**Product brief: hydrogen-powered unmanned underwater vehicle**

**Who and why**
- A naval research office wants a large, crewless submarine craft that carries instruments for weeks without a tender. Ships' crews will use the first vehicle in its first season.
- Volume: 2 a year.

**Mission**
- Payload: 220 kg in the bow, weighing up to 100 kg in water, on M12 holes at 150 mm pitch.
- Depth: 300 m.
- Endurance: 60 days on one fill, cruising at 1.5 m/s when under way.
- Full control at up to 3 m/s through the water, and tight turns at walking pace beside the ship.
- No exhaust gas or fuel-cell water discharged on a mission.
- If power or computer fails, it surfaces and reports its position.

**Size and handling**
- At most 10 m long. For transport, 1.6 m wide and 1.6 m high; parts that crews remove by hand may travel separately.
- At most 5.5 t in air with payload.
- At most 8 t on the ship's crane as it leaves the sea; allow 2 g for snatching.

**Must fit**
- The partner's road-vehicle fuel-cell stack: 385 x 520 x 240 mm, 75 kg, 240 V, run at 8 kW.
- 48 V ship's charging supply; hydrogen and oxygen from quayside filling lines.

**Environment and service**
- Sea water from -2 to 30 °C.
- Filling, charging and draining with the hull closed.
- Crew can make it electrically dead from the deck, without tools.

**Cost**
- Parts made to drawing: about 120,000 dollars a vehicle. No tooling that only a series would pay back.

**Maker**
- A marine equipment builder with its own machining, welding and assembly, and suppliers for castings, forgings, laminates, mouldings, extrusions, sheet work, printing, coatings and electronics.

## Design

**What the sea and the crane ask**

- Pressure at 300 m: 1,025 x 9.81 x 300 = 3.0 MPa.
- A stern plane hard over at 3 m/s bends its root with 490 Nm. Over half its 825 mm span, that is 1.19 kN of lift.
- A steered thruster hard over at 3 m/s needs an estimated 215 Nm.
- Leaving the sea, the hull still holds an estimated 2.5 t of water. Thirty-two belly slots, 0.8 m² in all, drain it.
- At 2 g the forward hoist ring, nearer the centre of mass, takes about 7.7 t, and 8.1 t on the slant of a sling whose legs are 3.2 m, the shortest allowed. An M30 ring is rated 7 t, so the sockets are M36, for rings rated 10 t with a foot of up to 96 mm and a shank of 92: 20 pass the deck rail, and 72, twice the thread's diameter, hold in the aluminium block. Six M16 screws hold each block, with 7.7 x 9.81 / 6 = 12.6 kN of shear in each. The slant squeezes the deck rail with 24 kN; between its frames it buckles at 48.

**What stays dry, and other main choices**

| Choice | Taken | Rejected, and why |
|---|---|---|
| Hull | Flooded fairing over a frame, with separate dry vessels | One dry hull round four abreast gas tanks: 1.24 m across and 5.1 m long, it displaces 6.3 t and must weigh as much; the limit is 5.5 t |
| Long skin panels | Rolled aluminium | Glass-epoxy: moulds over 5 m long for two hulls a year break the cost aim |
| Steering | Thrusters turn with the rudders | Fixed twin thrusters: a turning lever of 0.38 m each, against 4.4 x sin 30° = 2.2 m |
| Planes | Pinned on | Fixed: 2.93 m wide, against 1.6 m |

The hull is 1,200 wide and 1,180 high. Seven main frames and four rails carry it, and three smaller frames the tail. Four gas tanks stand ahead of the power vessel and four behind, hydrogen above oxygen.

**A dry room for a car's stack**

The stack stands on a 424 mm wide rack whose lower corners lie 279 mm from the vessel's axis. The bore is 570 (radius 285), the tube 610 outside. Even without help from its ends, a long tube of this section buckles at 2 x 69,000 / 0.91 x (20/590)³ = 5.9 MPa. By the same sum a 15 mm wall round the same bore gives 2.6, so it would hold only with help from its ends; 20 mm doesn't count on that. Hoop stress is 3.0 x 610 / 40 = 46 MPa.

The stack breathes a closed air loop topped up with oxygen. Its 20 kg of hydrogen makes about 180 kg of water, kept in two tanks of some 90 litres. Each has three cells that fill in turn, so only one has a free surface. A titanium tube loop gives the heat to the flooded hull.

**Six steering axes, one servo**

A 2 Nm motor through a 160:1 strain wave gear at 70% gives 224 Nm; it is rated 220, with 250 at peak. The gear set allows 281 Nm on average. A crossed-roller bearing carries the output, and a spring-applied brake holds it.

- Planes pivot at a quarter of their chord, close to the centre of lift, so they need far less torque. They share the servo to save a second design. Two acetal bushes on each 40 mm stock keep bending out of the gear. The root spar sees 78 MPa, and 125 in its fillet.
- Rudders take the 215 Nm. Stops at 31° leave 11 mm between two ducts turned toward each other.
- Propellers are direct-driven: 28 Nm at 1,000 rpm is 2.9 kW. Paired angular-contact bearings take the thrust.

Servos and thrusters are filled with oil at 0.3 bar over the sea, so their walls needn't resist depth.

**Materials and processes for two a year**

| Pieces | Material | Process, and what it asks |
|---|---|---|
| Deck and belly panels, cover, hatches | 5052, 6 mm | Laser, rolled; needs a constant section |
| Nose and tail halves | ABS, 8 mm | Vacuum-formed over plugs; the tail is split upright, to go on over the stern stocks |
| Frames, beds, webs, arms, spiders | 5052 plate | Laser, then drilled; flat shapes |
| Rails, hoist blocks, pads, posts | 6061 bar | Sawn, drilled, tapped |
| Dry vessels, water tanks | 6061 | Tube with machined ends; on welded ones, seats are cut after welding |
| Servo and thruster housings | 6061 | Turned, hard anodised |
| Stocks, shafts, root fittings | 316 | Turned |
| Planes, rudders | ABS | Routed from slab |
| Ducts; bushes | Acetal | Milled; turned |
| Propellers, root blocks | PA12 | Sintered; no tool for curved shapes |
| Sea cooler | Titanium | Bent tube |
| Trim plates, drop weights | Mild steel | Laser or sawn, galvanised |

Long seams need care. Rails and long panels are each drilled in one set-up, with every seam screw's hole in a 0.7 mm zone. An M6 screw then needs 5.97 + 0.7 + 0.7 = 7.37 mm; the panel holes are 7.5, or 7.38 once painted.

**Payload and trim**

Six steel plates on the nose shelf weigh 16 kg each in water and come off as payload goes on. Pumping out the forward ballast tanks adds 14 kg, so 6 x 16 + 14 = 110 kg is covered. At 2 g the payload, 200 mm ahead of its frame, pulls each upper gusset bolt with 220 x 19.6 x 0.2 / 0.135 / 2 = 3.2 kN, which an M10 carries.

**Bought units**

Gas tanks and valves, stack, pumps, batteries, motors, gear sets, bearings, brakes, seals, sensors and connectors are bought. None repays development at this volume.

**Lines through a flooded hull**

The stack's 8 kW is 167 A at 48 V, so each pole is a 50 mm² core. The drives' power runs to port and data to starboard, with an oil-filled junction box at each end. Gas, coolant and water run in 316 tube outside the vessel. The hydrogen and oxygen vents lie 3 m apart, in deck and keel. Four flush couplings in the starboard seam fill the gases and empty the water tanks; charging is through the deck.

Pulling a push-in plug out of the deck opens both batteries' contactors. A separate 24 V battery feeds the beacons and releases two 40 kg weights, and that plug leaves it live; a second plug, 62 mm behind the first, opens a latching relay in this battery's case. A coil held on at 0.5 W would empty its 24 x 10 = 240 Wh in 20 days. One shared plug, lost at sea, would stop power, beacons and weight release together. The computer reads the relay: it refuses to dive without the second plug, and surfaces if the plug is lost.

**Building it and getting back in**

Servos, thrusters and vessels are built and tested first. The power vessel and water tanks go between their frames; then come the aft gas tanks, stern and rails. The plant slides in on its lid, followed by the forward tanks and the bow. Skins, planes and rudders go on last. For plant work the skins come off, and the bow and the forward tanks draw out ahead; the vessel, its frames and the rails stay put.

**Check against the brief**

The model doesn't yet have two changes that the table asks for before release: its product-water tanks and tubes have neither lagging nor heating, and its stack has no discharge resistor.

| Target | Verdict |
|---|---|
| 2 a year | Met: plugs, jigs and formers are the only special tooling |
| 10 m; 1.6 x 1.6 m | Met: 8.82 m with the thrusters swung; 1.36 x 1.41 m with planes off, or 1.5 m wide with the thrusters swung |
| 5.5 t in air | Met on the 4.58 t allowance, or 4.7 t with the payload on and its six plates off |
| 8 t on the crane | To be tested: 4.58 + 0.11 + 2.5 = 7.2 t |
| 2 g snatch | To be tested: the forward hoist ring takes 8.1 t, or 9.0 t at the crane's full 8 t, and is rated 10; a proof lift must show that the blocks and their frames hold |
| 300 m | To be tested: a lid sees 123 MPa in plain plate and about twice that beside a port, near its 276 yield |
| Payload | Met: 220 kg; 110 kg in water |
| 60 days | Missed under way: 20 x 33.3 x 0.55 + 30 = 396 kWh lasts 60 days only at 275 W; cruising, about ten days. Cruising throughout takes six times the energy, so the buyer must answer before release: will ten days' cruising do, or 60 days almost at rest, since the 24 V controls can draw 9.9 x 24 = 238 of the 275 W? |
| 1.5 m/s; tight slow turns | To be tested |
| Control at 3 m/s | To be tested: 215 Nm against 220 leaves 2% |
| No discharge | To be tested: 20 kg of hydrogen makes as much water as the tanks hold, with no reserve. At 600 bar and 15 °C the four 150-litre hydrogen tanks take 600 x 0.036 = 21.6 kg, so each fill must be held to 20 kg in all |
| Surface and report | To be tested: without its weights it floats bow up with the fin aerials under water, so the deck aerial must report |
| Stack | It fits; 8 kW to be tested, since the heat must pass a small cooler, whose heat balance in 30 °C water must be worked out first |
| Charging, filling lines | Met: a 48 V, 100 A socket, and receptacles for 700 bar hydrogen and 300 bar oxygen |
| -2 to 30 °C | Missed below 0 °C: nothing heats the product-water tanks, which can freeze; cold shrinkage can also raise a transom screw's load to an estimated 1.6 kN. Before release the tanks and their tubes need lagging and electric heating, whose power must be worked out and shortens the endurance; the lagging must bear 300 m, and has only 17 mm beside the sea cooler and 2 mm in the saddle frame; a transom joint must be tested cold at that load |
| Closed-hull service | Met: the socket and all four couplings are reached through openings in the skin |
| Dead without tools | Missed at the stack: two deck plugs, pulled by hand, cut the 48 V batteries and the 24 V battery inside their cases, but gas left in the 240 V stack keeps it live, and can keep its converter's cables live up to the plant isolator. Before release the stack needs a discharge resistor that is switched across it when the main plug is pulled |
| Cost | Not costed; rolled skins, laser-cut plates and the shared servo serve it, but the drawn parts must be priced against 120,000 dollars before release |

Other trade-offs:
- The vehicle displaces only about 4,255 kg, so its parts must come in well under the mass allowance. Their estimate is 4,240 kg; a basin trim must prove it.
- The oxygen tanks hold 312 kg where the hydrogen needs 160. A five-to-three split would carry more hydrogen but put unequal tanks side by side.
- The cooler has only 0.23 m² of surface, and the water round it moves slowly.
- A rudder has its hard stop only while its lower blade is fitted. With the blade off, the main plug must stay out, so that the brakes keep the ducts apart.

design.py (build123d, millimetres) builds the pieces and their assembly, and ends with product, the parts list, where each made piece names the folder of its shop programs. Its other words: bodies: what moves as one, the first standing still; joins: how the copies of a body hold; joints: a tree, each at 0 in the pose drawn; couples: gears, screws, belts and cables; cables: drawn only; order: each copy with the way it comes from, and how far; show: about six seconds of the product at work; yearly: how many are made in a year; spec: the ratings, loads, sizes and flows of such a product; drives: what moves each axis; tools: tool points with their payload; balances: it walks, flies, swims or balances; tolerances: datums, sizes and fits that matter, by piece. Part 1 of 6:

FILE: design.py
"""Fuel-cell unmanned underwater vehicle: x to port, y aft from the nose tip, z up from the keel."""
import math
from functools import cache

from build123d import *


# ---- Hull
HULL_W, HULL_H, HULL_R = 1200, 1180, 250
SKIN, FAIRING = 6, 8
GAP = 1  # from a panel's edge to the middle of its seam
NOSE_JOINT, COVER_JOINT, TAIL_JOINT = 841, 1350, 6450
TAIL_END = 7850
TIP_Z, NOSE_SEAM_Z, SIDE_SEAM_Z = 560, 535, 880
TAIL_TAPER = (300, 390, 330, 100)  # lost at the side, deck, keel and corner radius
NOSE_STATIONS = (0.03, 0.08, 0.15, 0.23, 0.31, 0.39, 0.47, 0.55, 0.63, 0.71, 0.79, 0.87, 0.94, 1, 1.025)
TAIL_STATIONS = (-0.015, 0.125, 0.25, 0.375, 0.5, 0.625, 0.75, 0.875, 1.02)
MID_Z = HULL_H / 2
HATCH_X, HATCH_END, HATCH_R = 275, 1129, 30
BOW_SCREW_Y, CENTRE_SEAM_PITCH, SIDE_SEAM_PITCH = (905, 1070, 1280), 270, 150  # the screws' heads are painted with the skin
BELLY_SCREW_X, BELLY_SCREW_Z = 220, range(300, 801, 125)  # they tie the belly to the frames at both ends of each tank bay
SKIN_SCREW_OFFSET = 28
SEAM_HOLE_POSITION = 0.7  # the zone that holds each screw hole of a rail or a long panel
LONG_PANEL_HOLE = 7.5  # painted, it passes an M6 wherever the two holes lie in their zones
MAIN_PLUG_Y, EMERGENCY_PLUG_Y, ARMING_Y, WELL_D, HYDROGEN_VENT_Y, GAS_VENT_HOLE = 978, 1040, 1591, 48, 1953, 24
DECK_HOLES = ((0, MAIN_PLUG_Y, WELL_D), (0, EMERGENCY_PLUG_Y, WELL_D), (68, 1026, 36), (-35, 1190, 36), (-165, 1205, 18), (165, 1205, 18), (0, ARMING_Y, 60), (28, 1515, 34), (-108, 1515, 22),
              (-37, 1515, 10), (92, 1515, 14), (124, 1515, 14), (0, HYDROGEN_VENT_Y, GAS_VENT_HOLE), (-82, 5900, 40), (-29, 5710, 24), (48, 5710, 24), (187, 5930, 16),
              (-320, 6220, 10), (-320, 6360, 10), (-250, 6270, 10))  # x, y, diameter
FLOOD_HOLE, STOCK_OPENING = (3200, 490, 64), (1220, 630, 160)  # y, z, diameter
DRAIN_X, DRAIN, DRAIN_Y = (150, 285), (300, 90), (1650, 2150, 2650, 3400, 4380, 5130, 5630, 6130)  # hoisted at 0.5 m/s, the hull is half empty as its keel clears the sea
FAIRING_DRAIN_D, FAIRING_DRAIN_X, NOSE_DRAIN_Y, TAIL_DRAIN_Y = 50, (100, 210), (640, 740), (6560, 6760, 7020, 7250)
ROOF_VENT_D, ROOF_VENT_ANGLE, ROOF_VENT_Y = 30, 40, (1600, 2200, 2700, 2850, 3000, 3150, 3650, 3800, 3980, 4130, 4630, 4780, 4930, 5080, 5600, 6200)  # leaked gas leaves by the starboard shoulder
OXYGEN_VENT_Y = 5100  # in the keel, 3 m from the hydrogen vent in the deck
SOCKET_SCREW_X, SOCKET_FLANGE, SOCKET_DEPTH, SOCKET_PILOT, DECK_PLUG_D, DECK_PLUG_L = 37, 10, 44, 3, 22, 24
HATCH_SCREW_X = 315
NOSE_HOLE_D, NOSE_HOLES = 6, ((357, 90, 0), (357, 90, 60), (401, 90, 0), (401, 90, 60), (502, 90, 20), (202, 52, 0), (243, 44, 0), (197, 36, 0))  # station, facing, x on the crown
CAMERA_Z, LENS_HOLE, LAMP_HOLE, LAMP_CIRCLE = 637, 36, 22, 116
OVAL_PORT_Y, OVAL_PORT = 295, (62, 38)
PAD_EYES = ((740, 90), (570, 50), (570, 130))  # station, and the way the skin faces there
EYE_POST_D, EYE_POST_BOLTS, EYE_PAD_D, EYE_PAD_H, EYE_SINK, EYE_BEDDING, EYE_REACH = 80, 44, 36, 3, 10, 0.7, 26
EYE_PLATE_D, EYE_PLATE_T, EYE_W, EYE_H, EYE_BAR = 60, 3, 22, 21, 8  # the eye passes a 20 mm line or a shackle
MOORING_Y, MOORING_L, MOORING_BOLT = 6300, 250, 40
COUPLING_Y, COUPLING_HOLE = {"hydrogen": 3550, "oxygen": 4925, "port drain": 5025, "starboard drain": 2860}, 42  # flush in the starboard seam
SONAR_D, SONAR_Z = 170, (387, 480)
BRACKET_X, BRACKET_Y, BRACKET = 283, 1248, (90, 130, 115, 10)  # width, length, height, wall
BRACKET_BOLTS, BRACKET_PIN, BRACKET_WEB = (19, 35), (-40, 90), (80, 8, 30)  # the web's height, thickness and eye
DECK_PORT_X, ANTENNA_Y, CHARGE_PORT_Y, CHARGE_OPENING = -135, 1690, 5460, (110, 150, 12)
BLOCK_SCREW_Z, LEDGE_Z, LEDGE_T = (700, 530), 460, 20

# ---- Axes and control surfaces
BOW_Y, BOW_Z, BOW_ROOT, BOW_SPAN, BOW_CHORD, BOW_POSE = 1235, 580, 695, 645, 355, 5
STERN_Y, STERN_Z, STERN_ROOT, STERN_SPAN, STERN_CHORD = 7065, 410, 640, 825, 330
RUDDER_X, RUDDER_Y, RUDDER_CHORD, UPPER_SPAN, LOWER_SPAN, LOWER_ROOT = 380, 8270, 240, 465, 295, 325
THRUSTER_Z = 575
FOIL_THICK, PIVOT_CHORD, TRAILING_EDGE = 0.15, 0.25, 3
PLANE_RANGE, RUDDER_RANGE, STOP_MARGIN = 25, 30, 5
STOCK_D, KEY_W, KEY_H, KEY_L, KEY_SINK, KEY_SET_BACK = 40, 12, 8, 40, 5, 22  # DIN 6885 key on a 40 e8 stock
PLANE_SPAR_D, SPAR_D, SPAR_L, SPAR_FILLET, SPAR_PINS_AT = 40, 30, 220, 5, (120, 195)  # the pins stand clear of the root, where bending is greatest
HUB_D, HUB_L, SOCKET_L, RING_PIN_AT, RING_PIN_SHANK = 60, 75, 55, 25, 48
PLANE_PIN_L, SPAR_PIN_L = 45, 35
HEAD_D, HEAD_L, HEAD_SOCKET = 35, 36, 30
FIN_ANTENNA_D, FIN_ANTENNA_L, FIN_ANTENNA_Y = 24, 200, 40  # in the tip of each upper rudder, behind its spar
SERVO_X, STUB_L, MUFF_AT, MUFF_D, MUFF_L = 250, 80, 35, 64, 90
STOP_REACH, STOP_W, STOP_T = 85, 32, 8
QUADRANT_R, QUADRANT_SLOT, QUADRANT_RIM, QUADRANT_PROUD, RUDDER_STOP_MARGIN = 60, 26, 12, 3, 1
PEDESTAL_T, PEDESTAL_R, PEDESTAL_H, PEDESTAL_BOLT = 30, 65, 70, 45
BOW_BUSH_X, STERN_BUSH_X, BUSH_D = (380, 555), (380, 470), 50
UPPER_ARM_Z, LOWER_ARM_Z, ARM_R, FORK_Y, POST = 657, 410, 70, 8090, (290, 8000)

# ---- Fits, taken off or put on the shaft
SLIP, STOCK_PLAY, PRESS, BEARING_FIT, GLUE = 0.03, 0.07, 0.08, 0.01, 0.06
BUSH_PLAY = 0.25  # an acetal bore closes when it is pressed in, and again when it is wet
FLOAT = 0.04  # of a sliding outer ring; pressing its plate in takes 0.016 of this, and cold water 0.008

# ---- Servo, along its own z from the mounting face
SERVO_D, SERVO_PILOT, SERVO_BOLTS, MOTOR_D, CHAMBER_D, TAIL_D = 120, 60, 96, 90, 76, 25
ROLLER_Z, FLEX_Z, WAVE_Z, SPLINE_Z, MOTOR_Z, SPLINE_SEAL_Z = 14, 42, 60, 64, 84, 86
SPLINE_D, SPLINE_BOLTS, FLEX_BOLTS = 110, 100, 40  # size 32 strain wave set
RIM_CLEARANCE = 2  # ahead of the flexspline's open rim
FRONT_BEARING_Z, STATOR_Z, STATOR_D, STATOR_L, END_TURNS, PLATE_Z, BRAKE_Z = 89, 99, 69, 40, 5, 143, 153
BRAKE_L, BRAKE_BOLTS, SPACER_L, BOARD_T, BOARD_D, BOARD_BORE = 16, 53, 15, 1.6, 72, 32  # the board lifts off over the output encoder ring
ROTOR_SPRING, ROTOR_SPRING_ROOM = (35.5, 41.5, 0.45), 1.5  # bore, outside and strip of a wave washer that is 3 high when free
BOARD_Z = BRAKE_Z + BRAKE_L + SPACER_L
ENCODER_Z, ENCODER_L = BOARD_Z - 4, 12  # centred on its sensor, which sees 50 to 130 mT
CAP_Z, MOTOR_END, SERVO_L, TAIL_L, CAP_BOLTS = 201, 211, 221, 259, 83
SERVO_PORT_R, WIRE_R, MOTOR_LEAD_ANGLE, BRAKE_LEAD_ANGLE, HALL_LEAD_ANGLE = 27, 29, 60, -60, -92
UPPER_ROOT = UPPER_ARM_Z + 20 + TAIL_L - HEAD_SOCKET + HEAD_L

# ---- Thruster, along its own z from the rudder axis
POD_D, POD_BORE, POD_FLAT, POD_NOSE, BARREL_Z, BARREL_END = 150, 130, 70, -70, 40, 262
POD_PORT_X, POD_SET_Y, POD_SCREW_IN = 37, 42, 10
BULKHEAD_Z, DRIVE_STATOR_Z, DRIVE_STATOR_D, DRIVE_STATOR_L, DRIVE_END_TURNS, THRUST_BEARING_Z = 116, 140, 128, 90, 9, 244
RETAINER_D, RETAINER_T, RETAINER_BOLTS, RETAINER_GAP = 98, 8, 86, 0.8  # the gap under it is more than the bearings' widths scatter
POD_RELIEF, PHASE_R, PHASE_ANGLES = 132, 51, (245, 270, 295)
SPIDER_Z, SPIDER_BOLTS, DUCT_Z, DUCT_L, DUCT_D, DUCT_BORE, DUCT_BOLTS = 296, 76, 316, 110, 400, 344, 376
PROP_Z, PROP_HUB_D, PROP_HUB_L, PROP_D, PROP_PITCH, BLADES = 322, 66, 60, 338, 300, 4
SLEEVE_D, SLEEVE_FLANGE, DRIVE_PINS, DRIVE_PIN_L = 40, 6, 53, 24

# ---- Frame
PLATE, RAIL_W, RAIL_BOLT = 20, 100, 30
NOSE_FRAME_Y, BOW_FRAME_Y, FORE_FRAME_Y, FRONT_VESSEL_Y, SADDLE_Y, AFT_VESSEL_Y, AFT_FRAME_Y = FRAME_Y = (850, 1120, 1340, 2910, 3880, 4850, 6420)
TAIL_FRAME_Y, STERN_FRAME_Y, TRANSOM_Y = 6950, 7160, 7828
SHELF_Z, GUSSET_X, GUSSET_BOLT_Z, GUSSET_SCREW_Y, CAMERA_POST_Y, SONAR_FOOT = 360, 260, (190, 325), (480, 800), 240, (47, 195)
BAY_Z, BAY_BOLT_X, BOW_BED_BOLT_X, STERN_BED_BOLT_X, STERN_DECK_Z, STERN_DECK_BOLT_X = 262, (130, 430), (150, 480), (120, 440), 680, (240,)
PAD_W, PAD_H, PAD_BOLT_X, PAD_BOLT_Z = 130, 70, 45, 1125
WEB_X, FORE_WEB_Z, AFT_WEB_Z, TRANSOM_WEB_Z, ARM_BOLT_X = 170, (260, 920), (300, 860), (485, 610), (-120, 0, 120)
CLEAT_T, CLEAT_W, CLEAT_REACH, CLEAT_DROP, CLEAT_PLAY = 6, 40, 40, 30, 0.5  # the screws stand five diameters from the edge of the ABS
CLEAT_SLOPE = {"Nose cleat": 7.7, "Tail cleat": 2.2, "Stern cleat": 13.1, "Transom cleat": -21.2}
CLEAT_X, CLEAT_Z, STERN_CLEAT_Z, TRANSOM_CLEAT_Z = (130, 290), (290, 385, 480, 575, 670, 805), (420, 560, 700), (490, 538, 586, 634)
STRAP, STRAP_SCREW = (30, 80), 25  # along and across the seam; from the seam to each screw
NOSE_STRAP_Y, TAIL_STRAP_Y = range(260, 741, 120), (6530, 6690, 6850, 7065, 7270, 7430, 7590, 7750)
STERN_DECK_WAY = (162, 70)  # x and diameter of the holes for the cables
LANE = (540, 740, 50)  # the power cables' way to port, the data cable's to starboard
LIMBER_X, LIMBER_D = 80, 40  # notches that let air along the deck and water along the keel
HOIST_BLOCK, HOIST_BOLT_X, HOIST_BOLT_Z, HOIST_PLUG_D = (120, 60, 150), 40, (1035, 1070, 1105), 96  # width, length, height
HOIST_THREAD = 36

# ---- Tanks, vessels and stores
TANK_X, TANK_Z, TANK_D, NECK_D, NECK_BUSH_D, NECK_OUT = 270, (860, 320), 480, 60, 72, 16  # hydrogen above, oxygen below
TANK_BAY = FRONT_VESSEL_Y - FORE_FRAME_Y - PLATE
MIDBODY_Y, MIDBODY_L = FRONT_VESSEL_Y + PLATE, AFT_VESSEL_Y - FRONT_VESSEL_Y - PLATE  # between the vessel frames
VESSEL_D, VESSEL_WALL, VESSEL_SEAT, RING_L = 610, 20, 571, 110  # for 300 m of water
WELD_ROOT, WELD_GROOVE, WELD_STOCK = 2, 60, 2  # root face and angle of a groove that is welded right through, and what is left to machine afterwards
SHIM = 2  # between the aft vessel frame and each weldment, peeled to fit
LID_D, LID_FLANGE, LID_T, LID_SINK, LID_BOLTS, LID_MOUNTS, LID_PORTS, LID_INNER_PORTS = 668, 20, 50, 9, 592, 640, 320, 120
CORD, CORD_GROOVE_W, CORD_GROOVE_DEPTH = 5.33, 7, 4.3
LEAD_IN, LID_LEAD_IN = 20, 5  # the angle of the cones that squeeze the O-rings, and their length in the power vessel
RELIEF_L, SEAT_L = 16, 50  # a bore is relieved as far as its screw holes go, so that no O-ring touches them
POT_D, POT_WALL, POT_RELIEF, POT_SEAT, POT_FLANGE, POT_CAP_T, POT_FLOOR, POT_MOUNTS, POT_PORTS, POT_SCREW_IN = 273, 10, 260, 257, 12, 58, 30, 200, 124, 9
WATER_PORT_R, WATER_FLANGE, WATER_BEVEL, WATER_SPIGOT, WATER_CELLS = 110, 16, 9, 250, 3
PARTITION_BAND, PARTITION_SPIGOTS, PARTITION_WEB, PARTITION_RECESS = 22, (14, 4), 8, 236
DOWNPIPE_D, DOWNPIPE_WALL, DOWNPIPE_R, DOWNPIPE_RUN, DOWNPIPE_TOP, DOWNPIPE_DROP = 16, 3, 64, 32, 108, 228
WATER_X, WATER_Z, ELECTRONICS_Z, ELECTRONICS_L = 438, 440, 850, 600
RACK_Z, RACK_T, RACK_W, RACK_L, SKID_Y = 420, 12, 424, 1850, (3925, 4500)
BILGE_WAYS = ((70, 3010), (70, 3160))  # holes in the rack for the two bilge hoses
STACK_Y, STACK_FEET = 4240, (170, 225)
TRAY_Z, TRAY_T, SAFETY_BOARD_Y, SAFETY_BOARD, SAFETY_HOLES, SAFETY_SPACER_L = 790, 10, 835, (130, 80), ((-60, 0, 60), (-35, 35)), 10
SAFETY_PLUGS = {"supply": (-44, 31), "contactor": (-46, -31), "arming": (18, 31), "sensors": (44, 31), "plant": (-20, -31), "computer": (22, -31)}
COOLER_X, COOLER_Z, COOLER_PITCH, COOLER_L, COOLER_TURN, COOLER_D, COOLER_WALL = 470, 600, 80, 880, 100, 20, 1.2
MANIFOLDS, MANIFOLD_BOLT = ((-440, 850), (400, 190)), 50  # hydrogen, oxygen
BATTERY_Y, BATTERY_TRAY_T, BATTERY_EARS, BATTERY_TRAY_BOLTS = (3405, 4375), 12, (295, 330), (25, 250)
ISOLATOR_Y, ISOLATOR, ISOLATOR_EARS = 2500, (100, 170, 100), (30, 100)  # width, length, height
FOAM_Z, FOAM_X, FOAM_ROD = 1045, 225, 115
SIDE_FOAM_X, SIDE_FOAM_BOLT, SIDE_FOAM_L = 530, 70, 1400
NOSE_BALLAST, TAIL_BALLAST, BALLAST_D, BALLAST_L, BALLAST_BOLT = (280, 820), (335, 850), 240, 480, 80  # four pumped tanks that hold 7 of 14 litres: 28 kg either way
PAYLOAD_Y, PAYLOAD_PITCH = 650, 150
TRIM_PLATE, PAYLOAD_PLATES = (400, 300), 6  # these stand in for the payload, and one comes off for each 16 kg that it weighs in water
KEEL_PLATES, KEEL_PLATE_Y = (2, 3), (5560, 6160)  # with them the vehicle floats level and about 20 kg light
WEIGHT_X, WEIGHT_Y, WEIGHT_D, RELEASE_H, LOG_X, LOG_Y, LOG_LUG = 200, 995, 180, 60, 200, 1240, (45, 222)
ANODES = ((NOSE_FRAME_Y, -1, 100), (BOW_FRAME_Y, 1, 100), (FORE_FRAME_Y, 1, 100), (FRONT_VESSEL_Y, -1, 100),
          (AFT_VESSEL_Y, 1, 100), (AFT_FRAME_Y, -1, 100), (TAIL_FRAME_Y, -1, 160), (STERN_FRAME_Y, 1, 200))  # frame, side, height

# Units that stand on a foot: name, plate, x, y, the foot's width and length, height to the ports
FOOT_T, FOOT_INSET = 6, 9
PLATE_TOP = {"rack": RACK_Z, "tray": TRAY_Z, "shelf": SHELF_Z + PLATE, "bay": BAY_Z + PLATE, "stern deck": STERN_DECK_Z + PLATE}
UNITS = (
    ("Hydrogen doser", "rack", -140, 3090, 100, 100, 130), ("Purge valve", "rack", 0, 3090, 100, 100, 130), ("Drain valve", "rack", 140, 3090, 100, 100, 130),
    ("Water pump", "rack", -140, 3220, 110, 110, 150), ("Oxygen doser", "rack", 0, 3220, 100, 100, 130), ("Bypass valve", "rack", 140, 3220, 100, 100, 150),
    ("Hydrogen pump", "rack", -140, 3370, 130, 130, 190), ("Combustor", "rack", 0, 3370, 120, 120, 190), ("Coolant pump", "rack", 140, 3370, 130, 130, 190),
    ("Separator", "rack", -140, 3520, 110, 110, 190), ("Air blower", "rack", 0, 3520, 140, 140, 190), ("Accumulator", "rack", 140, 3520, 130, 130, 200),
    ("Separator", "rack", -140, 3670, 110, 110, 190), ("Air cooler", "rack", 140, 3670, 130, 130, 190), ("Humidity wheel", "rack", 0, 3810, 240, 130, 220),
    ("Separator", "rack", 0, 3670, 110, 110, 190), ("Gas sensor", "rack", 170, 3810, 70, 90, 70), ("Loop sensor", "rack", -170, 3810, 80, 110, 190),
    ("Stack converter", "rack", 65, 4650, 280, 270, 170), ("Plant controller", "rack", -145, 4650, 120, 270, 110),
    ("Contactor", "tray", 45, 1000, 80, 80, 70), ("Bus converter", "tray", 0, 920, 180, 70, 50), ("Computer", "tray", 0, 735, 180, 100, 60),
    ("Inertial unit", "tray", 0, 630, 130, 90, 70), ("Acoustic modem", "shelf", 150, 360, 120, 120, 270), ("Depth gauge", "shelf", -170, 345, 70, 70, 110),
    ("Junction box", "bay", 0, 995, 240, 150, 100), ("Compensator", "bay", 370, 995, 170, 170, 220), ("Emergency battery", "bay", -370, 995, 170, 200, 130),
    ("Dive switch", "bay", -203, 1082, 130, 70, 70),
    ("Junction box", "stern deck", 0, 7065, 240, 150, 100), ("Compensator", "stern deck", 290, 7065, 170, 170, 220),
    ("Ballast pump", "shelf", -320, 640, 150, 150, 240), ("Ballast pump", "stern deck", -290, 7065, 150, 150, 240))
TURNED_ROUND = ("Separator", "Combustor", "Accumulator", "Coolant pump", "Bypass valve")  # their inlets look aft, toward the stack

# ---- Threads: pitch, clearance hole, and a cap screw's head and key
# Screws go in with medium thread locker, and each port fitting has an O-ring under its shoulder; neither is drawn
PITCH = {3: 0.5, 4: 0.7, 5: 0.8, 6: 1, 8: 1.25, 10: 1.5, 12: 1.75, 16: 2, 36: 4}
CLEARANCE = {3: 3.4, 4: 4.5, 5: 5.5, 6: 6.6, 8: 9, 10: 11, 12: 13.5, 16: 17.5, 36: 39}
HEAD = {3: (5.5, 2.5), 4: (7, 3), 5: (8.5, 4), 6: (10, 5), 8: (13, 6), 10: (16, 8), 12: (18, 10), 16: (24, 14)}
SMALL_PORT, LARGE_PORT, M20_FINE, M25_FINE = (11.11, 1.27), (15.88, 1.411), (20, 1.5), (25, 1.5)  # 7/16-20 UNF, 5/8-18 UNF, M20 x 1.5, M25 x 1.5
SUNK = 0.3  # a countersunk head lies this far under the surface

UP, DOWN, AFT, AHEAD, PORT, STARBOARD = (0, 0, 1), (0, 0, -1), (0, 1, 0), (0, -1, 0), (1, 0, 0), (-1, 0, 0)
SIDES = (1, -1)
BASE, TOP = (Align.CENTER, Align.CENTER, Align.MIN), (Align.CENTER, Align.CENTER, Align.MAX)


# ================================================================ Places and features
def place(origin, z=UP, x=None):
    return Location(Plane(origin, x_dir=x, z_dir=z))


def circle(d, count, z=0, start=0, way=UP):
    """Places evenly spaced on a circle about z."""
    return [Rot(0, 0, start + 360 * k / count) * place((d / 2, 0, z), way, PORT) for k in range(count)]


def radial(d, count, z, start=0):
    """Places that look outward from a cylinder about z."""
    return [Rot(0, 0, start + 360 * k / count) * place((d / 2, 0, z), PORT, UP) for k in range(count)]


def both(values):
    return [side * v for v in values for side in SIDES]


def sunk_by(places, depth):
    return [at * Pos(0, 0, -depth) for at in places]


def drilled(places, d, depth, above=0):
    """A hole from each place down its z."""
    with Locations(*sunk_by(places, -above)):
        Cylinder(d / 2, depth + above, align=TOP, mode=Mode.SUBTRACT)


def tapped(places, m, reach, above=0):
    """A blind thread for a screw that goes in by reach."""
    thread = math.ceil(reach + 1.5 * PITCH[m])
    drilled(places, m, thread, above)
    drilled(places, m - PITCH[m], math.ceil(thread + 1.6 * PITCH[m]))


def countersunk(places, m, depth, hole=None):
    """Holes for ISO 10642 screws; the places lie on the surface."""
    drilled(places, hole or CLEARANCE[m], depth, 2)
    with Locations(*sunk_by(places, -2)):
        Cone(m / 2, 1.12 * m + SUNK + 2, 0.62 * m + SUNK + 2, align=TOP, mode=Mode.SUBTRACT)


def counterbored(seats, m, under, over):
    """Holes for cap screws whose heads bear at these places."""
    drilled(seats, CLEARANCE[m], under)
    drilled(seats, HEAD[m][0] + 1, 0, over)


def steps(start, *diameters):
    """The corners (diameter, z) of a stepped round, from its diameters and where each ends."""
    corners = []
    for d, end in diameters:
        corners += [(d, start), (d, end)]
        start = end
    return corners


def turned(outside, inside=(), edge=0.5):
    """A body of revolution about z; its square outer edges and bore mouths get a lead-in chamfer."""
    inside = inside or [(0, outside[0][1]), (0, outside[-1][1])]
    corners = [Vector(d / 2, z) for d, z in (*outside, *reversed(inside))]
    outline = []
    for before, corner, after in zip([corners[-1], *corners], corners, [*corners[1:], corners[0]]):
        a, b = before - corner, after - corner
        square = corner.X > 0 and b.cross(a).Z > 0.99 * a.length * b.length
        if edge and square and min(a.length, b.length) > 2.2 * edge:
            outline += [corner + a.normalized() * edge, corner + b.normalized() * edge]
        else:
            outline.append(corner)
    with BuildSketch(Plane.XZ) as section:
        Polygon(*outline, align=None)
    return revolve(section.sketch, Axis.Z)


def lead_in(mouth_d, seat_d):
    """The length of the cone that leads an O-ring from one bore into the other."""
    return round((mouth_d - seat_d) / 2 / math.tan(math.radians(LEAD_IN)), 1)


def groove(d, other_d, z, width):
    with BuildSketch(Plane.XZ) as section:
        with Locations((min(d, other_d) / 2, z)):
            Rectangle(abs(d - other_d) / 2, width, align=Align.MIN)
    revolve(section.sketch, Axis.Z, mode=Mode.SUBTRACT)


def keyway(d, z, width, length, sink):
    """A round-ended key seat on the -x side of a shaft."""
    with BuildSketch(Plane((sink - d / 2, 0, z), x_dir=UP, z_dir=STARBOARD)) as seat:
        SlotOverall(length, width)
    extrude(seat.sketch, amount=sink + 1, mode=Mode.SUBTRACT)


def block(x, y, z, mode=Mode.ADD):
    """A box from its two limits along each axis."""
    with Locations((min(x), min(y), min(z))):
        Box(abs(x[1] - x[0]), abs(y[1] - y[0]), abs(z[1] - z[0]), align=Align.MIN, mode=mode)


def rod(d, start, way, length, mode=Mode.ADD):
    with Locations(place(start, way)):
        Cylinder(d / 2, length, align=BASE, mode=mode)


def windows(*openings):
    """Openings in a sketch: (x, y, diameter) or (x, y, width, height, corner radius)."""
    for x, y, *size in openings:
        with Locations((x, y)):
            if len(size) == 1:
                Circle(size[0] / 2, mode=Mode.SUBTRACT)
            else:
                RectangleRounded(*size, mode=Mode.SUBTRACT)


def pairs(*openings):
    """Each opening to port and to starboard."""
    return [(side * x, *rest) for x, *rest in openings for side in SIDES]


# ================================================================ Skin
def nose_section(s):
    """Station, half width, top, bottom and corner radius of the nose, from its tip (s = 0) to its joint (s = 1)."""
    last = math.radians(84)
    run = (1 - math.cos(s * last) ** 1.25) / (1 - math.cos(last) ** 1.25)
    full = math.sin(s * last) / math.sin(last)
    half, roundness = HULL_W / 2 * full ** 1.1, (1 - min(run, 1)) ** 1.3
    return (run * NOSE_JOINT, half, TIP_Z + (HULL_H - TIP_Z) * full ** 0.88, TIP_Z * (1 - full ** 1.15),
            half * (0.92 * roundness + (1 - roundness) * 2 * HULL_R / HULL_W))


def tail_section(s):
    """The same for the tail, from its joint to its end."""
    side, deck, keel, corner = (lost * (0.12 * s + 0.88 * s * s) for lost in TAIL_TAPER)
    return TAIL_JOINT + s * (TAIL_END - TAIL_JOINT), HULL_W / 2 - side, HULL_H - deck, keel, HULL_R - corner


def inset(section, s, wall):
    """The section that lies one wall's thickness under the skin."""
    def reaches(row):
        return row[1], row[2], -row[3], (row[1] + (row[2] - row[3]) / 2 - 2 * row[4]) / math.sqrt(2) + row[4]
    y, half, top, bottom, r = section(s)
    a, b = section(s - 0.0001), section(s + 0.0001)
    slopes = [(q - p) / (b[0] - a[0]) for p, q in zip(reaches(a), reaches(b))]
    shift = wall * slopes[0] / math.hypot(1, slopes[0])
    side, deck, keel, corner = (wall * math.hypot(1, slope) - slope * shift for slope in slopes)
    return y + shift, half - side, top - deck, bottom + keel, r - ((side + (deck + keel) / 2) / math.sqrt(2) - corner) / (math.sqrt(2) - 1)


def section_at(section, y, wall=0):
    low, high = 0.01, 1.02
    for _ in range(30):
        middle = (low + high) / 2
        low, high = (middle, high) if inset(section, middle, wall)[0] < y else (low, middle)
    return inset(section, low, wall)


def on_skin(section, y, facing, along=0, wall=0):
    """The place on the skin at station y that faces that way (0 port, 90 up); along is its z on a side, its x on deck and keel."""
    c, s = (round(f(math.radians(facing)), 9) for f in (math.cos, math.sin))

    def point(station):
        _, half, top, bottom, r = section_at(section, station, wall)
        return Vector(math.copysign(half - r, c) + r * c if c else along, station, (top - r if s > 0 else bottom + r) + r * s if s else along)
    run, across = point(y + 1) - point(y - 1), Vector(-s, 0, c)
    return place(point(y), run.cross(across), run)


@cache
def fairing(section, stations, wall):
    with BuildPart() as body:
        for s in stations:
            y, half, top, bottom, r = inset(section, s, wall)
            with BuildSketch(Plane.XZ.offset(-y)):
                with Locations((0, (top + bottom) / 2)):
                    RectangleRounded(2 * half, top - bottom, r)
        loft()
    return body.part


def cleat_spots():
    """Each cleat's piece, fairing, frame face, way from that face, and spot round the hull."""
    def on_sides(heights):
        return [(facing, z) for facing in (0, 180) for z in heights]
    all_round = on_sides(CLEAT_Z) + [(facing, x) for facing in (90, 270) for x in both(CLEAT_X)]
    rings = (("Nose cleat", nose_section, NOSE_FRAME_Y, -1, all_round), ("Tail cleat", tail_section, AFT_FRAME_Y + PLATE, 1, all_round),
             ("Stern cleat", tail_section, STERN_FRAME_Y + PLATE, 1, on_sides(STERN_CLEAT_Z)), ("Transom cleat", tail_section, TRANSOM_Y, -1, on_sides(TRANSOM_CLEAT_Z)))
    return [(*seat, *spot) for *seat, spots in rings for spot in spots]


@cache
def cleat_places(name):
    """A cleat stands on its frame, z away from it and y toward the skin."""
    found = []
    for kind, section, face, way, facing, along in cleat_spots():
        if kind == name:
            out, slope = Vector(math.cos(math.radians(facing)), 0, math.sin(math.radians(facing))), math.radians(CLEAT_SLOPE[name])
            under = on_skin(section, face + way * CLEAT_REACH * math.cos(slope), facing, along, FAIRING).position
            origin = Vector(under.X, face, under.Z) + out * (CLEAT_REACH * math.sin(slope) - CLEAT_PLAY)
            found.append(place(origin, (0, way, 0), out.cross(Vector(0, way, 0))))
    return found


def cleat_tap(name):
    return Rot(CLEAT_SLOPE[name], 0, 0) * place((0, 0, CLEAT_REACH), AFT, PORT)


def fairing_screws(*names):
    return [at * cleat_tap(name) * Pos(0, 0, FAIRING + CLEAT_PLAY) for name in names for at in cleat_places(name)]


def cleat_bolts(name):
    return [at * Pos(0, -CLEAT_DROP, 0) for at in cleat_places(name)]


def cleat(name):
    """An angle of stainless strip that joins a fairing to its frame"""
    slope = math.radians(CLEAT_SLOPE[name])
    lean = (CLEAT_REACH + 12) * math.cos(slope), -(CLEAT_REACH + 12) * math.sin(slope)
    with BuildPart() as part:
        with BuildSketch(Plane((0, 0, 0), x_dir=UP, z_dir=STARBOARD)) as section:
            Polygon((0, 0), (0, -CLEAT_DROP - 14), (CLEAT_T, -CLEAT_DROP - 14), (CLEAT_T, -CLEAT_T * (1 + math.sin(slope)) / math.cos(slope)),
                    (lean[0] - CLEAT_T * math.sin(slope), lean[1] - CLEAT_T * math.cos(slope)), lean, align=None)
            outer, inner = section.vertices().sort_by_distance((0, 0, 0))[:2]
            fillet(inner, 2 * CLEAT_T)
            fillet(section.vertices().sort_by_distance((0, 0, 0))[0], 3 * CLEAT_T)
        extrude(amount=CLEAT_W / 2, both=True)
        drilled([cleat_tap(name)], 6, CLEAT_T + 1)
        drilled([Pos(0, -CLEAT_DROP, CLEAT_T)], CLEARANCE[8], CLEAT_T)
    return part.part


def make_nose_cleat():
    return cleat("Nose cleat")


def make_tail_cleat():
    return cleat("Tail cleat")


def make_stern_cleat():
    return cleat("Stern cleat")


def make_transom_cleat():
    return cleat("Transom cleat")


STRAP_TAPS = [Pos(0, y, 0) for y in both([STRAP_SCREW])]
NOSE_STRAPS = sunk_by([on_skin(nose_section, y, facing, NOSE_SEAM_Z, FAIRING) for facing in (0, 180) for y in NOSE_STRAP_Y], CLEAT_PLAY)
TAIL_STRAPS = sunk_by([on_skin(tail_section, y, facing, 0, FAIRING) for facing in (90, 270) for y in TAIL_STRAP_Y], CLEAT_PLAY)
STRAP_SCREWS = sunk_by([strap * at for strap in NOSE_STRAPS + TAIL_STRAPS for at in STRAP_TAPS], -FAIRING - CLEAT_PLAY)
FAIRING_SCREWS = fairing_screws(*CLEAT_SLOPE) + STRAP_SCREWS


def make_seam_strap():
    """A row of them under each seam joins the halves of the nose or the tail into one shell"""
    with BuildPart() as part:
        with BuildSketch():
            RectangleRounded(*STRAP, 5)
        extrude(amount=-CLEAT_T)
        drilled(STRAP_TAPS, 6, CLEAT_T)
    return part.part


def in_nose(places, half):
    """Those in the upper (1) or the lower (-1) half."""
    return [at for at in places if at.position.Y < NOSE_JOINT and half * (at.position.Z - NOSE_SEAM_Z) > 0]


def in_tail(places, side):
    return [at for at in places if at.position.Y > TAIL_JOINT and side * at.position.X > 0]


def fairing_drains(section, xs, ys):
    drilled([on_skin(section, y, 270, x) for x in xs for y in ys], FAIRING_DRAIN_D, FAIRING + 2, 2)


PAD_EYE_PLACES = [on_skin(nose_section, y, facing) for y, facing in PAD_EYES]
OVAL_PORT_PLACE = on_skin(nose_section, OVAL_PORT_Y, 90)
CAMERA_PLACE = place((0, 0, CAMERA_Z), AHEAD, UP)


def make_upper_nose():
    with BuildPart() as part:
        add(fairing(nose_section, NOSE_STATIONS, 0))
        add(fairing(nose_section, NOSE_STATIONS, FAIRING), mode=Mode.SUBTRACT)
        block((-HULL_W, HULL_W), (-10, NOSE_JOINT - GAP), (NOSE_SEAM_Z + GAP, 2 * HULL_H), Mode.INTERSECT)
        countersunk(in_nose(FAIRING_SCREWS, 1), 6, FAIRING + 2)
        drilled(PAD_EYE_PLACES, CLEARANCE[16], FAIRING + 4, 2)
        drilled([on_skin(nose_section, *hole) for hole in NOSE_HOLES], NOSE_HOLE_D, FAIRING + 2, 2)
        drilled([CAMERA_PLACE], LENS_HOLE, 50)
        drilled([CAMERA_PLACE * at for at in circle(LAMP_CIRCLE, 3)], LAMP_HOLE, 50)
        with BuildSketch(Plane(OVAL_PORT_PLACE)):
            SlotOverall(*OVAL_PORT)
        extrude(amount=2 * FAIRING, both=True, mode=Mode.SUBTRACT)
    return part.part


def make_lower_nose():
    with BuildPart() as part:
        add(fairing(nose_section, NOSE_STATIONS, 0))
        add(fairing(nose_section, NOSE_STATIONS, FAIRING), mode=Mode.SUBTRACT)
        block((-HULL_W, HULL_W), (-10, NOSE_JOINT - GAP), (-HULL_H, NOSE_SEAM_Z - GAP), Mode.INTERSECT)
        countersunk(in_nose(FAIRING_SCREWS, -1), 6, FAIRING + 2)
        fairing_drains(nose_section, both(FAIRING_DRAIN_X), NOSE_DRAIN_Y)
        with BuildSketch(Plane.XZ):
            with Locations((0, sum(SONAR_Z) / 2)):
                RectangleRounded(SONAR_D + 6, SONAR_Z[1] - SONAR_Z[0] + 10, 11)
        extrude(amount=-150, mode=Mode.SUBTRACT)
    return part.part


def tail_half(side):
    """Split on the centre line, so that it goes on over the stern stock"""
    with BuildPart() as part:
        add(fairing(tail_section, TAIL_STATIONS, 0))
        add(fairing(tail_section, TAIL_STATIONS, FAIRING), mode=Mode.SUBTRACT)
        block((side * GAP, side * HULL_W), (TAIL_JOINT + GAP, TAIL_END), (-10, 2 * HULL_H), Mode.INTERSECT)
        countersunk(in_tail(FAIRING_SCREWS, side), 6, FAIRING + 2)
        fairing_drains(tail_section, [side * x for x in FAIRING_DRAIN_X], TAIL_DRAIN_Y)
        drilled([place((side * HULL_W / 2, STERN_Y, STERN_Z), (side, 0, 0))], STOCK_D + 10, 100)
    return part.part


def make_port_tail():
    return tail_half(1)


def make_starboard_tail():
    return tail_half(-1)


def seam_screws(pitch):
    """A row on each side of a seam, centred in each long bay."""
    stations = list(BOW_SCREW_Y)
    for front, aft in zip(FRAME_Y[2:], FRAME_Y[3:]):
        count = round((aft - front) / pitch)
        stations += [(front + PLATE + aft) / 2 + (n - (count - 1) / 2) * pitch for n in range(count)]
    return [Pos(x, y, 0) for y in stations for x in both([SKIN_SCREW_OFFSET])]


# Each rail's outer face on its seam, z outward and y along the hull: deck, keel, port, starboard
RAILS = [place((0, 0, HULL_H - SKIN), UP, PORT), place((0, 0, SKIN), DOWN, STARBOARD),
         place((HULL_W / 2 - SKIN, 0, SIDE_SEAM_Z), PORT, DOWN), place((SKIN - HULL_W / 2, 0, SIDE_SEAM_Z), STARBOARD, UP)]
CENTRE_SEAM_HOLES, SIDE_SEAM_HOLES = seam_screws(CENTRE_SEAM_PITCH), seam_screws(SIDE_SEAM_PITCH)
BELLY_SCREWS = [place((side * x, y + PLATE / 2, z), (side, 0, 0) if z else DOWN) for y in (FORE_FRAME_Y, FRONT_VESSEL_Y, AFT_VESSEL_Y, AFT_FRAME_Y) for side in SIDES
                for x, z in [(BELLY_SCREW_X, 0), *[(HULL_W / 2, z) for z in BELLY_SCREW_Z]]]
ROOF_VENTS = [Pos(HULL_R - HULL_W / 2, y, HULL_H - HULL_R) * Rot(0, -ROOF_VENT_ANGLE, 0) * Pos(0, 0, HULL_R) for y in ROOF_VENT_Y]
SHOULDERS = [Pos(side * (HULL_W / 2 - HULL_R), NOSE_FRAME_Y + PLATE / 2, HULL_H - HULL_R) * Rot(0, side * 45, 0) * Pos(0, 0, HULL_R) for side in SIDES]
HATCH_SCREWS = SHOULDERS + [Pos(x, NOSE_FRAME_Y + PLATE / 2, HULL_H) for x in both([HATCH_SCREW_X])]  # into the nose frame's edge
PANEL_SCREWS = [rail * at * Pos(0, 0, SKIN) for rail, holes in zip(RAILS, [CENTRE_SEAM_HOLES] * 2 + [SIDE_SEAM_HOLES] * 2) for at in holes] + HATCH_SCREWS + BELLY_SCREWS
COUPLING_PLACES = [RAILS[3] * Pos(0, y, 0) for y in COUPLING_Y.values()]
HOIST_Y = (FRONT_VESSEL_Y - HOIST_BLOCK[1] / 2, AFT_VESSEL_Y + PLATE + HOIST_BLOCK[1] / 2)
MOORING_SCREWS = [Pos(0, MOORING_Y + y, HULL_H) for y in both([MOORING_BOLT])]


def root_screws(side):
    """Where the screws of the root block and of the ledge pass the skin, into the edges of three frames."""
    spots = [(NOSE_FRAME_Y, z) for z in BLOCK_SCREW_Z] + [(y, LEDGE_Z + LEDGE_T / 2) for y in (BOW_FRAME_Y, FORE_FRAME_Y)]
    return [place((side * HULL_W / 2, y + PLATE / 2, z), (side, 0, 0)) for y, z in spots]


def panel(x, y, z, hole=None):
    """The part of the parallel hull's skin within these limits, with the holes for its screws."""
    with BuildSketch(Plane.XZ.offset(-y[0])) as section:
        with Locations((0, MID_Z)):
            RectangleRounded(HULL_W, HULL_H, HULL_R)
            RectangleRounded(HULL_W - 2 * SKIN, HULL_H - 2 * SKIN, HULL_R - SKIN, mode=Mode.SUBTRACT)
    extrude(section.sketch, amount=y[1] - y[0], dir=AFT)
    block(x, y, z, Mode.INTERSECT)
    countersunk([at for at in PANEL_SCREWS if all(min(span) - GAP < v < max(span) + GAP for v, span in zip(at.position, (x, y, z)))], 6, SKIN + 1, hole)


def deck_holes(holes):
    for x, y, d in holes:
        drilled([Pos(x, y, HULL_H)], d, SKIN)


def hatch_outline(side, grow):
    with BuildSketch(Plane.XY.offset(SIDE_SEAM_Z - 10)) as outline:
        with Locations((side * (HATCH_X + 250), HATCH_END - 250)):
            RectangleRounded(500 + 2 * grow, 500 + 2 * grow, HATCH_R + grow)
    return outline.sketch


def make_bow_cover():
    """It is rolled and the nose is vacuum-formed, so a ring seam parts them"""
    with BuildPart() as part:
        panel((-HULL_W, HULL_W), (NOSE_JOINT + GAP, COVER_JOINT - GAP), (SIDE_SEAM_Z + GAP, HULL_H + 1))
        for side in SIDES:
            extrude(hatch_outline(side, GAP), amount=400, mode=Mode.SUBTRACT)
        with Locations(*[(side * BRACKET_X, BRACKET_Y, HULL_H) for side in SIDES]):
            Box(BRACKET[0] + 2 * GAP, BRACKET[1] + 2 * GAP, 4 * SKIN, mode=Mode.SUBTRACT)
        deck_holes(hole for hole in DECK_HOLES if hole[1] < COVER_JOINT)
    return part.part


def hatch(side):
    with BuildPart() as part:
        panel((side * HATCH_X, side * HULL_W), (NOSE_JOINT + GAP, HATCH_END), (SIDE_SEAM_Z + GAP, HULL_H + 1))
        extrude(hatch_outline(side, -GAP), amount=400, mode=Mode.INTERSECT)
    return part.part


def make_port_hatch():
    return hatch(1)


def make_starboard_hatch():
    return hatch(-1)


def deck_panel(side):
    with BuildPart() as part:
        panel((side * GAP, side * HULL_W), (COVER_JOINT + GAP, TAIL_JOINT - GAP), (SIDE_SEAM_Z + GAP, HULL_H + 1), LONG_PANEL_HOLE)
        deck_holes(hole for hole in DECK_HOLES if hole[1] > COVER_JOINT and hole[0] * side >= 0)
        deck_holes((0, y, HOIST_PLUG_D + 2) for y in HOIST_Y)
        drilled(MOORING_SCREWS, CLEARANCE[10] + 1, SKIN)
        if side < 0:
            deck_holes([(DECK_PORT_X, ANTENNA_Y, 130)])
            with BuildSketch(Plane((DECK_PORT_X, CHARGE_PORT_Y, HULL_H))):
                RectangleRounded(*CHARGE_OPENING)
            extrude(amount=-SKIN, mode=Mode.SUBTRACT)
            drilled(ROOF_VENTS, ROOF_VENT_D, SKIN + 2, 1)
            drilled(COUPLING_PLACES, COUPLING_HOLE, 0, SKIN)
    return part.part


def make_port_deck():
    return deck_panel(1)


def make_starboard_deck():
    return deck_panel(-1)


def belly_panel(side):
    with BuildPart() as part:
        panel((side * GAP, side * HULL_W), (NOSE_JOINT + GAP, TAIL_JOINT - GAP), (-1, SIDE_SEAM_Z - GAP), LONG_PANEL_HOLE)
        drilled([place((side * HULL_W / 2, *FLOOD_HOLE[:2]), (side, 0, 0))], FLOOD_HOLE[2], SKIN)
        drilled(root_screws(side), LONG_PANEL_HOLE, SKIN)
        drilled([place((side * HULL_W / 2, *STOCK_OPENING[:2]), (side, 0, 0))], STOCK_OPENING[2], SKIN)
        drilled([Pos(side * WEIGHT_X, WEIGHT_Y, SKIN)], WEIGHT_D + 6, SKIN)
        drilled([Pos(0, OXYGEN_VENT_Y, SKIN)], GAS_VENT_HOLE, SKIN)
        with BuildSketch():
            with Locations(*[(side * x, y) for x in DRAIN_X for y in DRAIN_Y]):
                SlotOverall(*DRAIN, rotation=90)
        extrude(amount=SKIN, mode=Mode.SUBTRACT)
        if side > 0:
            drilled([Pos(LOG_X, LOG_Y, SKIN)], 170, SKIN)  # the Doppler log's window
        else:
            drilled(COUPLING_PLACES, COUPLING_HOLE, 0, SKIN)
    return part.part


def make_port_belly():
    return belly_panel(1)


def make_starboard_belly():
    return belly_panel(-1)


BLOCK_SEAT = 18  # from the skin to the heads of the root screws


def root_block(side):
    """A wedge that sheds lines and weed ahead of the bow plane's root."""
    with BuildPart() as part:
        with BuildSketch(Plane.XY.offset(LEDGE_Z)) as plan:
            Polygon(*[(side * (HULL_W / 2 + out), y) for out, y in ((0, 810), (6, 810), (66, 868), (80, 1000), (80, 1045), (0, 1045))[::side]], align=None)
            fillet([v for v in plan.vertices() if 850 < v.Y < 1010], 40)
        extrude(amount=320, dir=UP)
        with BuildSketch(Plane.YZ) as profile:
            Polygon((800, 500), (900, LEDGE_Z + 5), (1044, LEDGE_Z + 5), (1044, 490), (1010, 620), (905, 765), (800, 765), align=None)
            fillet([v for v in profile.vertices() if 850 < v.X < 1020], 50)
        extrude(amount=HULL_W, both=True, mode=Mode.INTERSECT)
        counterbored(sunk_by(root_screws(side)[:2], -BLOCK_SEAT), 6, BLOCK_SEAT, 80)
        block((side * HULL_W / 2, side * (HULL_W / 2 + 58)), (885, 975), (490, 630), Mode.SUBTRACT)  # hollow behind
    return part.part


def make_port_root_block():
    return root_block(1)


def make_starboard_root_block():
    return root_block(-1)


def make_ledge():
    """It runs aft from the root block, under the plane's root; x is outboard from the skin."""
    with BuildPart() as part:
        with BuildSketch() as plan:
            Polygon((0, 1045), (80, 1045), (62, 1300), (40, 1480), (8, 1600), (0, 1600), align=None)
            fillet([v for v in plan.vertices() if 1100 < v.Y < 1550], 400)
        extrude(amount=LEDGE_T / 2, both=True)
        seats = [place((BLOCK_SEAT, at.position.Y, 0), PORT) for at in root_screws(1)[2:]]
        counterbored(seats, 6, BLOCK_SEAT, 80)
    return part.part

def make_deck_bracket():
    """It takes 5 kN from a tow or steadying line; the vehicle is craned by its two hoist blocks."""
    width, length, height, wall = BRACKET
    with BuildPart() as part:
        Box(width, length, height, align=BASE)
        with Locations((0, 0, wall)):
            Box(width - 2 * wall, length, height, align=BASE, mode=Mode.SUBTRACT)
        drilled([Pos(x, y, wall) for x in both(BRACKET_BOLTS[:1]) for y in both(BRACKET_BOLTS[1:])], CLEARANCE[16], wall)
        drilled([place((width / 2, *BRACKET_PIN), PORT)], CLEARANCE[16], width)
    return part.part


def make_bracket_web():
    """It is welded across the bracket, between the cheeks; its lower corners are cut away, so that water runs through."""
    half, (height, thickness, eye) = BRACKET[0] / 2 - BRACKET[3], BRACKET_WEB
    with BuildPart() as part:
        with BuildSketch(Plane.XZ):
            side = [(half - thickness, 0), (half, thickness), (half, height)]
            Polygon(*side, *[(-x, z) for x, z in side[::-1]], align=None)
            windows((0, height / 2, eye))
        extrude(amount=thickness / 2, both=True)
    return part.part


# ================================================================ Planes and rudders: span along z, chord along y, pivot at the origin
SPAR_PINS = [place((0, 0, z), PORT) for z in SPAR_PINS_AT]


def foil_side(chord):
    """Points (half thickness, y) of a four-digit symmetric section, from its nose to its blunt trailing edge."""
    runs = [(1 - math.cos(math.pi * k / 27)) / 2 for k in range(28)]
    return [(5 * FOIL_THICK * chord * (0.2969 * math.sqrt(t) - 0.126 * t - 0.3516 * t ** 2 + 0.2843 * t ** 3 - 0.1036 * t ** 4) + TRAILING_EDGE / 2 * t, (t - PIVOT_CHORD) * chord) for t in runs]


def foil(chord, span, spar_d):
    side = foil_side(chord)
    points = side[::-1] + [(-x, y) for x, y in side[1:]]
    with BuildPart() as part:
        with BuildSketch():
            with BuildLine():
                for k in range(0, len(points) - 1, 2):
                    ThreePointArc(*points[k:k + 3])
                Line(points[-1], points[0])
            make_face()
        extrude(amount=span, dir=UP)
        drilled([place((0, 0, 0), DOWN)], spar_d, SPAR_L + 3)
        with Locations((0, 0, SPAR_L + 3)):
            Cone(spar_d / 2, 0.2, 0.3 * (spar_d - 0.4), align=BASE, mode=Mode.SUBTRACT)  # the drill's point
        drilled(SPAR_PINS, 8, chord, chord)
    return part.part


def make_bow_plane():
    return foil(BOW_CHORD, BOW_SPAN, PLANE_SPAR_D)


def make_stern_plane():
    return foil(STERN_CHORD, STERN_SPAN, PLANE_SPAR_D)


def make_upper_rudder():
    """A bore along its span holds an antenna at the tip, and leads the cable out at the root"""
    with BuildPart() as part:
        add(foil(RUDDER_CHORD, UPPER_SPAN, SPAR_D))
        drilled([Pos(0, FIN_ANTENNA_Y, UPPER_SPAN)], FIN_ANTENNA_D, UPPER_SPAN)
    return part.part


def make_lower_rudder():
    return foil(RUDDER_CHORD, LOWER_SPAN, SPAR_D)


def stock_fitting(spar_d):
    """A hub for the stock, and a spar that leaves it with a fillet, just short of the blade's root."""
    with BuildPart() as part:
        turned(steps(-HUB_L, (HUB_D, -SPAR_FILLET), (spar_d - 2 * GLUE, SPAR_L)), steps(-HUB_L, (STOCK_D, SOCKET_L - HUB_L), (0, SPAR_L)), 1)
        fillet(part.edges().filter_by_position(Axis.Z, -SPAR_FILLET, -SPAR_FILLET).filter_by(GeomType.CIRCLE).sort_by(SortBy.RADIUS)[0], SPAR_FILLET)
        drilled(SPAR_PINS, 8, spar_d, spar_d)
        rod(12, (0, 0, RING_PIN_AT - HUB_L), AFT, HUB_D, Mode.SUBTRACT)
        rod(10, (0, 0, RING_PIN_AT - HUB_L), AHEAD, HUB_D, Mode.SUBTRACT)
    return part.part


def make_root_fitting():
    """A stern plane hard over at 3 m/s bends it with 490 Nm: 78 MPa, and 125 in the fillet."""
    return stock_fitting(PLANE_SPAR_D)


def make_rudder_fitting():
    return stock_fitting(SPAR_D)


def make_rudder_head():
    with BuildPart() as part:
        turned(steps(-HEAD_L, (HEAD_D, 0), (SPAR_D - 2 * GLUE, SPAR_L)), steps(-HEAD_L, (TAIL_D, HEAD_SOCKET - HEAD_L), (0, SPAR_L)), 1)
        drilled(SPAR_PINS, 8, SPAR_D, SPAR_D)
        rod(6, (-HEAD_D, 0, HEAD_SOCKET / 2 - HEAD_L), PORT, 2 * HEAD_D, Mode.SUBTRACT)
    return part.part


def make_line_guard():
    """A slim blade on the stern root fitting that keeps lines out of the gap; x is down."""
    with BuildPart() as part:
        with BuildSketch() as outline:
            Polygon((-120, -10), (0, -44), (190, -8), (190, 8), (0, 44), (-120, 10), align=None)
            fillet(outline.vertices(), 6)
            windows((0, 0, HUB_D + 0.4))
        extrude(amount=8)
    return part.part


def make_stop_quadrant():
    """It is welded round a lower rudder's hub, under the arm; the stop screw's head ends its swing in the slot before the two ducts can meet"""
    half = RUDDER_RANGE + RUDDER_STOP_MARGIN - math.degrees((QUADRANT_SLOT - HEAD[16][0]) / 2 / QUADRANT_R)
    with BuildPart() as part:
        with BuildSketch() as outline:
            with BuildLine():
                swing = CenterArc((0, 0), QUADRANT_R, -90 - half, 2 * half)
                Polyline(swing @ 1, (0, 0), swing @ 0)
            make_face()
            offset(amount=QUADRANT_SLOT / 2 + QUADRANT_RIM)
            Circle(HUB_D / 2 + QUADRANT_RIM)
            fillet(outline.vertices().group_by(Axis.Y)[-1], 15)
            SlotArc(swing, QUADRANT_SLOT, mode=Mode.SUBTRACT)
            windows((0, 0, HUB_D + 0.4))
        extrude(amount=STOP_T)
    return part.part


def make_ring_pin():
    """A shoulder screw with a pull ring; its head bears on z = 0 and its thread takes the hub's far wall."""
    with BuildPart() as part:
        turned(steps(-HUB_D, (10, -RING_PIN_SHANK), (12 - SLIP, 0), (18, 18)))
        with Locations(Pos(0, 0, 34) * Rot(0, 90, 0)):
            Torus(22, 3)
    return part.part


# ================================================================ Standard parts
def cap_screw(m, length):
    with BuildPart() as part:
        turned([(m - PITCH[m], -length), (m, PITCH[m] / 2 - length), (m, 0), (HEAD[m][0], 0), (HEAD[m][0], 0.9 * m), (0.9 * HEAD[m][0], m)], edge=0)
        hex_socket(HEAD[m][1], m, 0.55 * m)
    return part.part


def hex_socket(across, top, depth):
    with BuildSketch(Plane.XY.offset(top)) as key:
        RegularPolygon(across / 2, 6, major_radius=False)
    extrude(key.sketch, amount=-depth, mode=Mode.SUBTRACT)


def hexagon(across, z, height):
    with BuildSketch(Plane.XY.offset(z)) as flats:
        RegularPolygon(across / 2, 6, major_radius=False)
    extrude(flats.sketch, amount=height)


def flush_screw(m, length):
    with BuildPart() as part:
        turned([(m - PITCH[m], -length), (m, PITCH[m] / 2 - length), (m, -0.62 * m), (2.24 * m, 0)], edge=0)
        hex_socket(HEAD[m][1] - 1, 0, 0.44 * m)
    return part.part


def set_screw(m, length):
    with BuildPart() as part:
        turned([(m - PITCH[m], -length), (m, PITCH[m] / 2 - length), (m, 0)], edge=0)
        hex_socket(m / 2, 0, m / 2)
    return part.part


def hex_bolt(m, length):
    with BuildPart() as part:
        rod(m, (0, 0, 0), DOWN, length)
        hexagon(1.5 * m, 0, 0.625 * m)
    return part.part


def threaded_rod(m, length):
    with BuildPart() as part:
        rod(m, (0, 0, 0), DOWN, length)
    return part.part


def lock_nut(m, height, overall):
    with BuildPart() as part:
        hexagon(1.5 * m, 0, height)
        turned([(1.41 * m, height), (1.2 * m, overall)], edge=0)
        rod(m, (0, 0, 0), UP, overall, Mode.SUBTRACT)
    return part.part


def ring(bore, outside, width, edge=0):
    with BuildPart() as part:
        turned(steps(0, (outside, width)), steps(0, (bore, width)), edge)
    return part.part


def dowel(d, length):
    return ring(0, d, length, d / 10)


def inner_ring(bore, outside, width):
    return ring(bore, bore + 0.32 * (outside - bore), width)


def outer_ring(bore, outside, width):
    return ring(bore + 0.32 * (outside - bore) + 0.6, outside, width, 0.3)


BALL_CIRCLE, BALL_D = 36, 3.2  # of a 6806


def rotor_bearing_inner():
    """The inner ring with its row of balls, which is drawn as one bead"""
    with BuildPart() as part:
        add(inner_ring(30, 42, 7))
        with Locations((0, 0, 3.5)):
            Torus(BALL_CIRCLE / 2, BALL_D / 2)
    return part.part
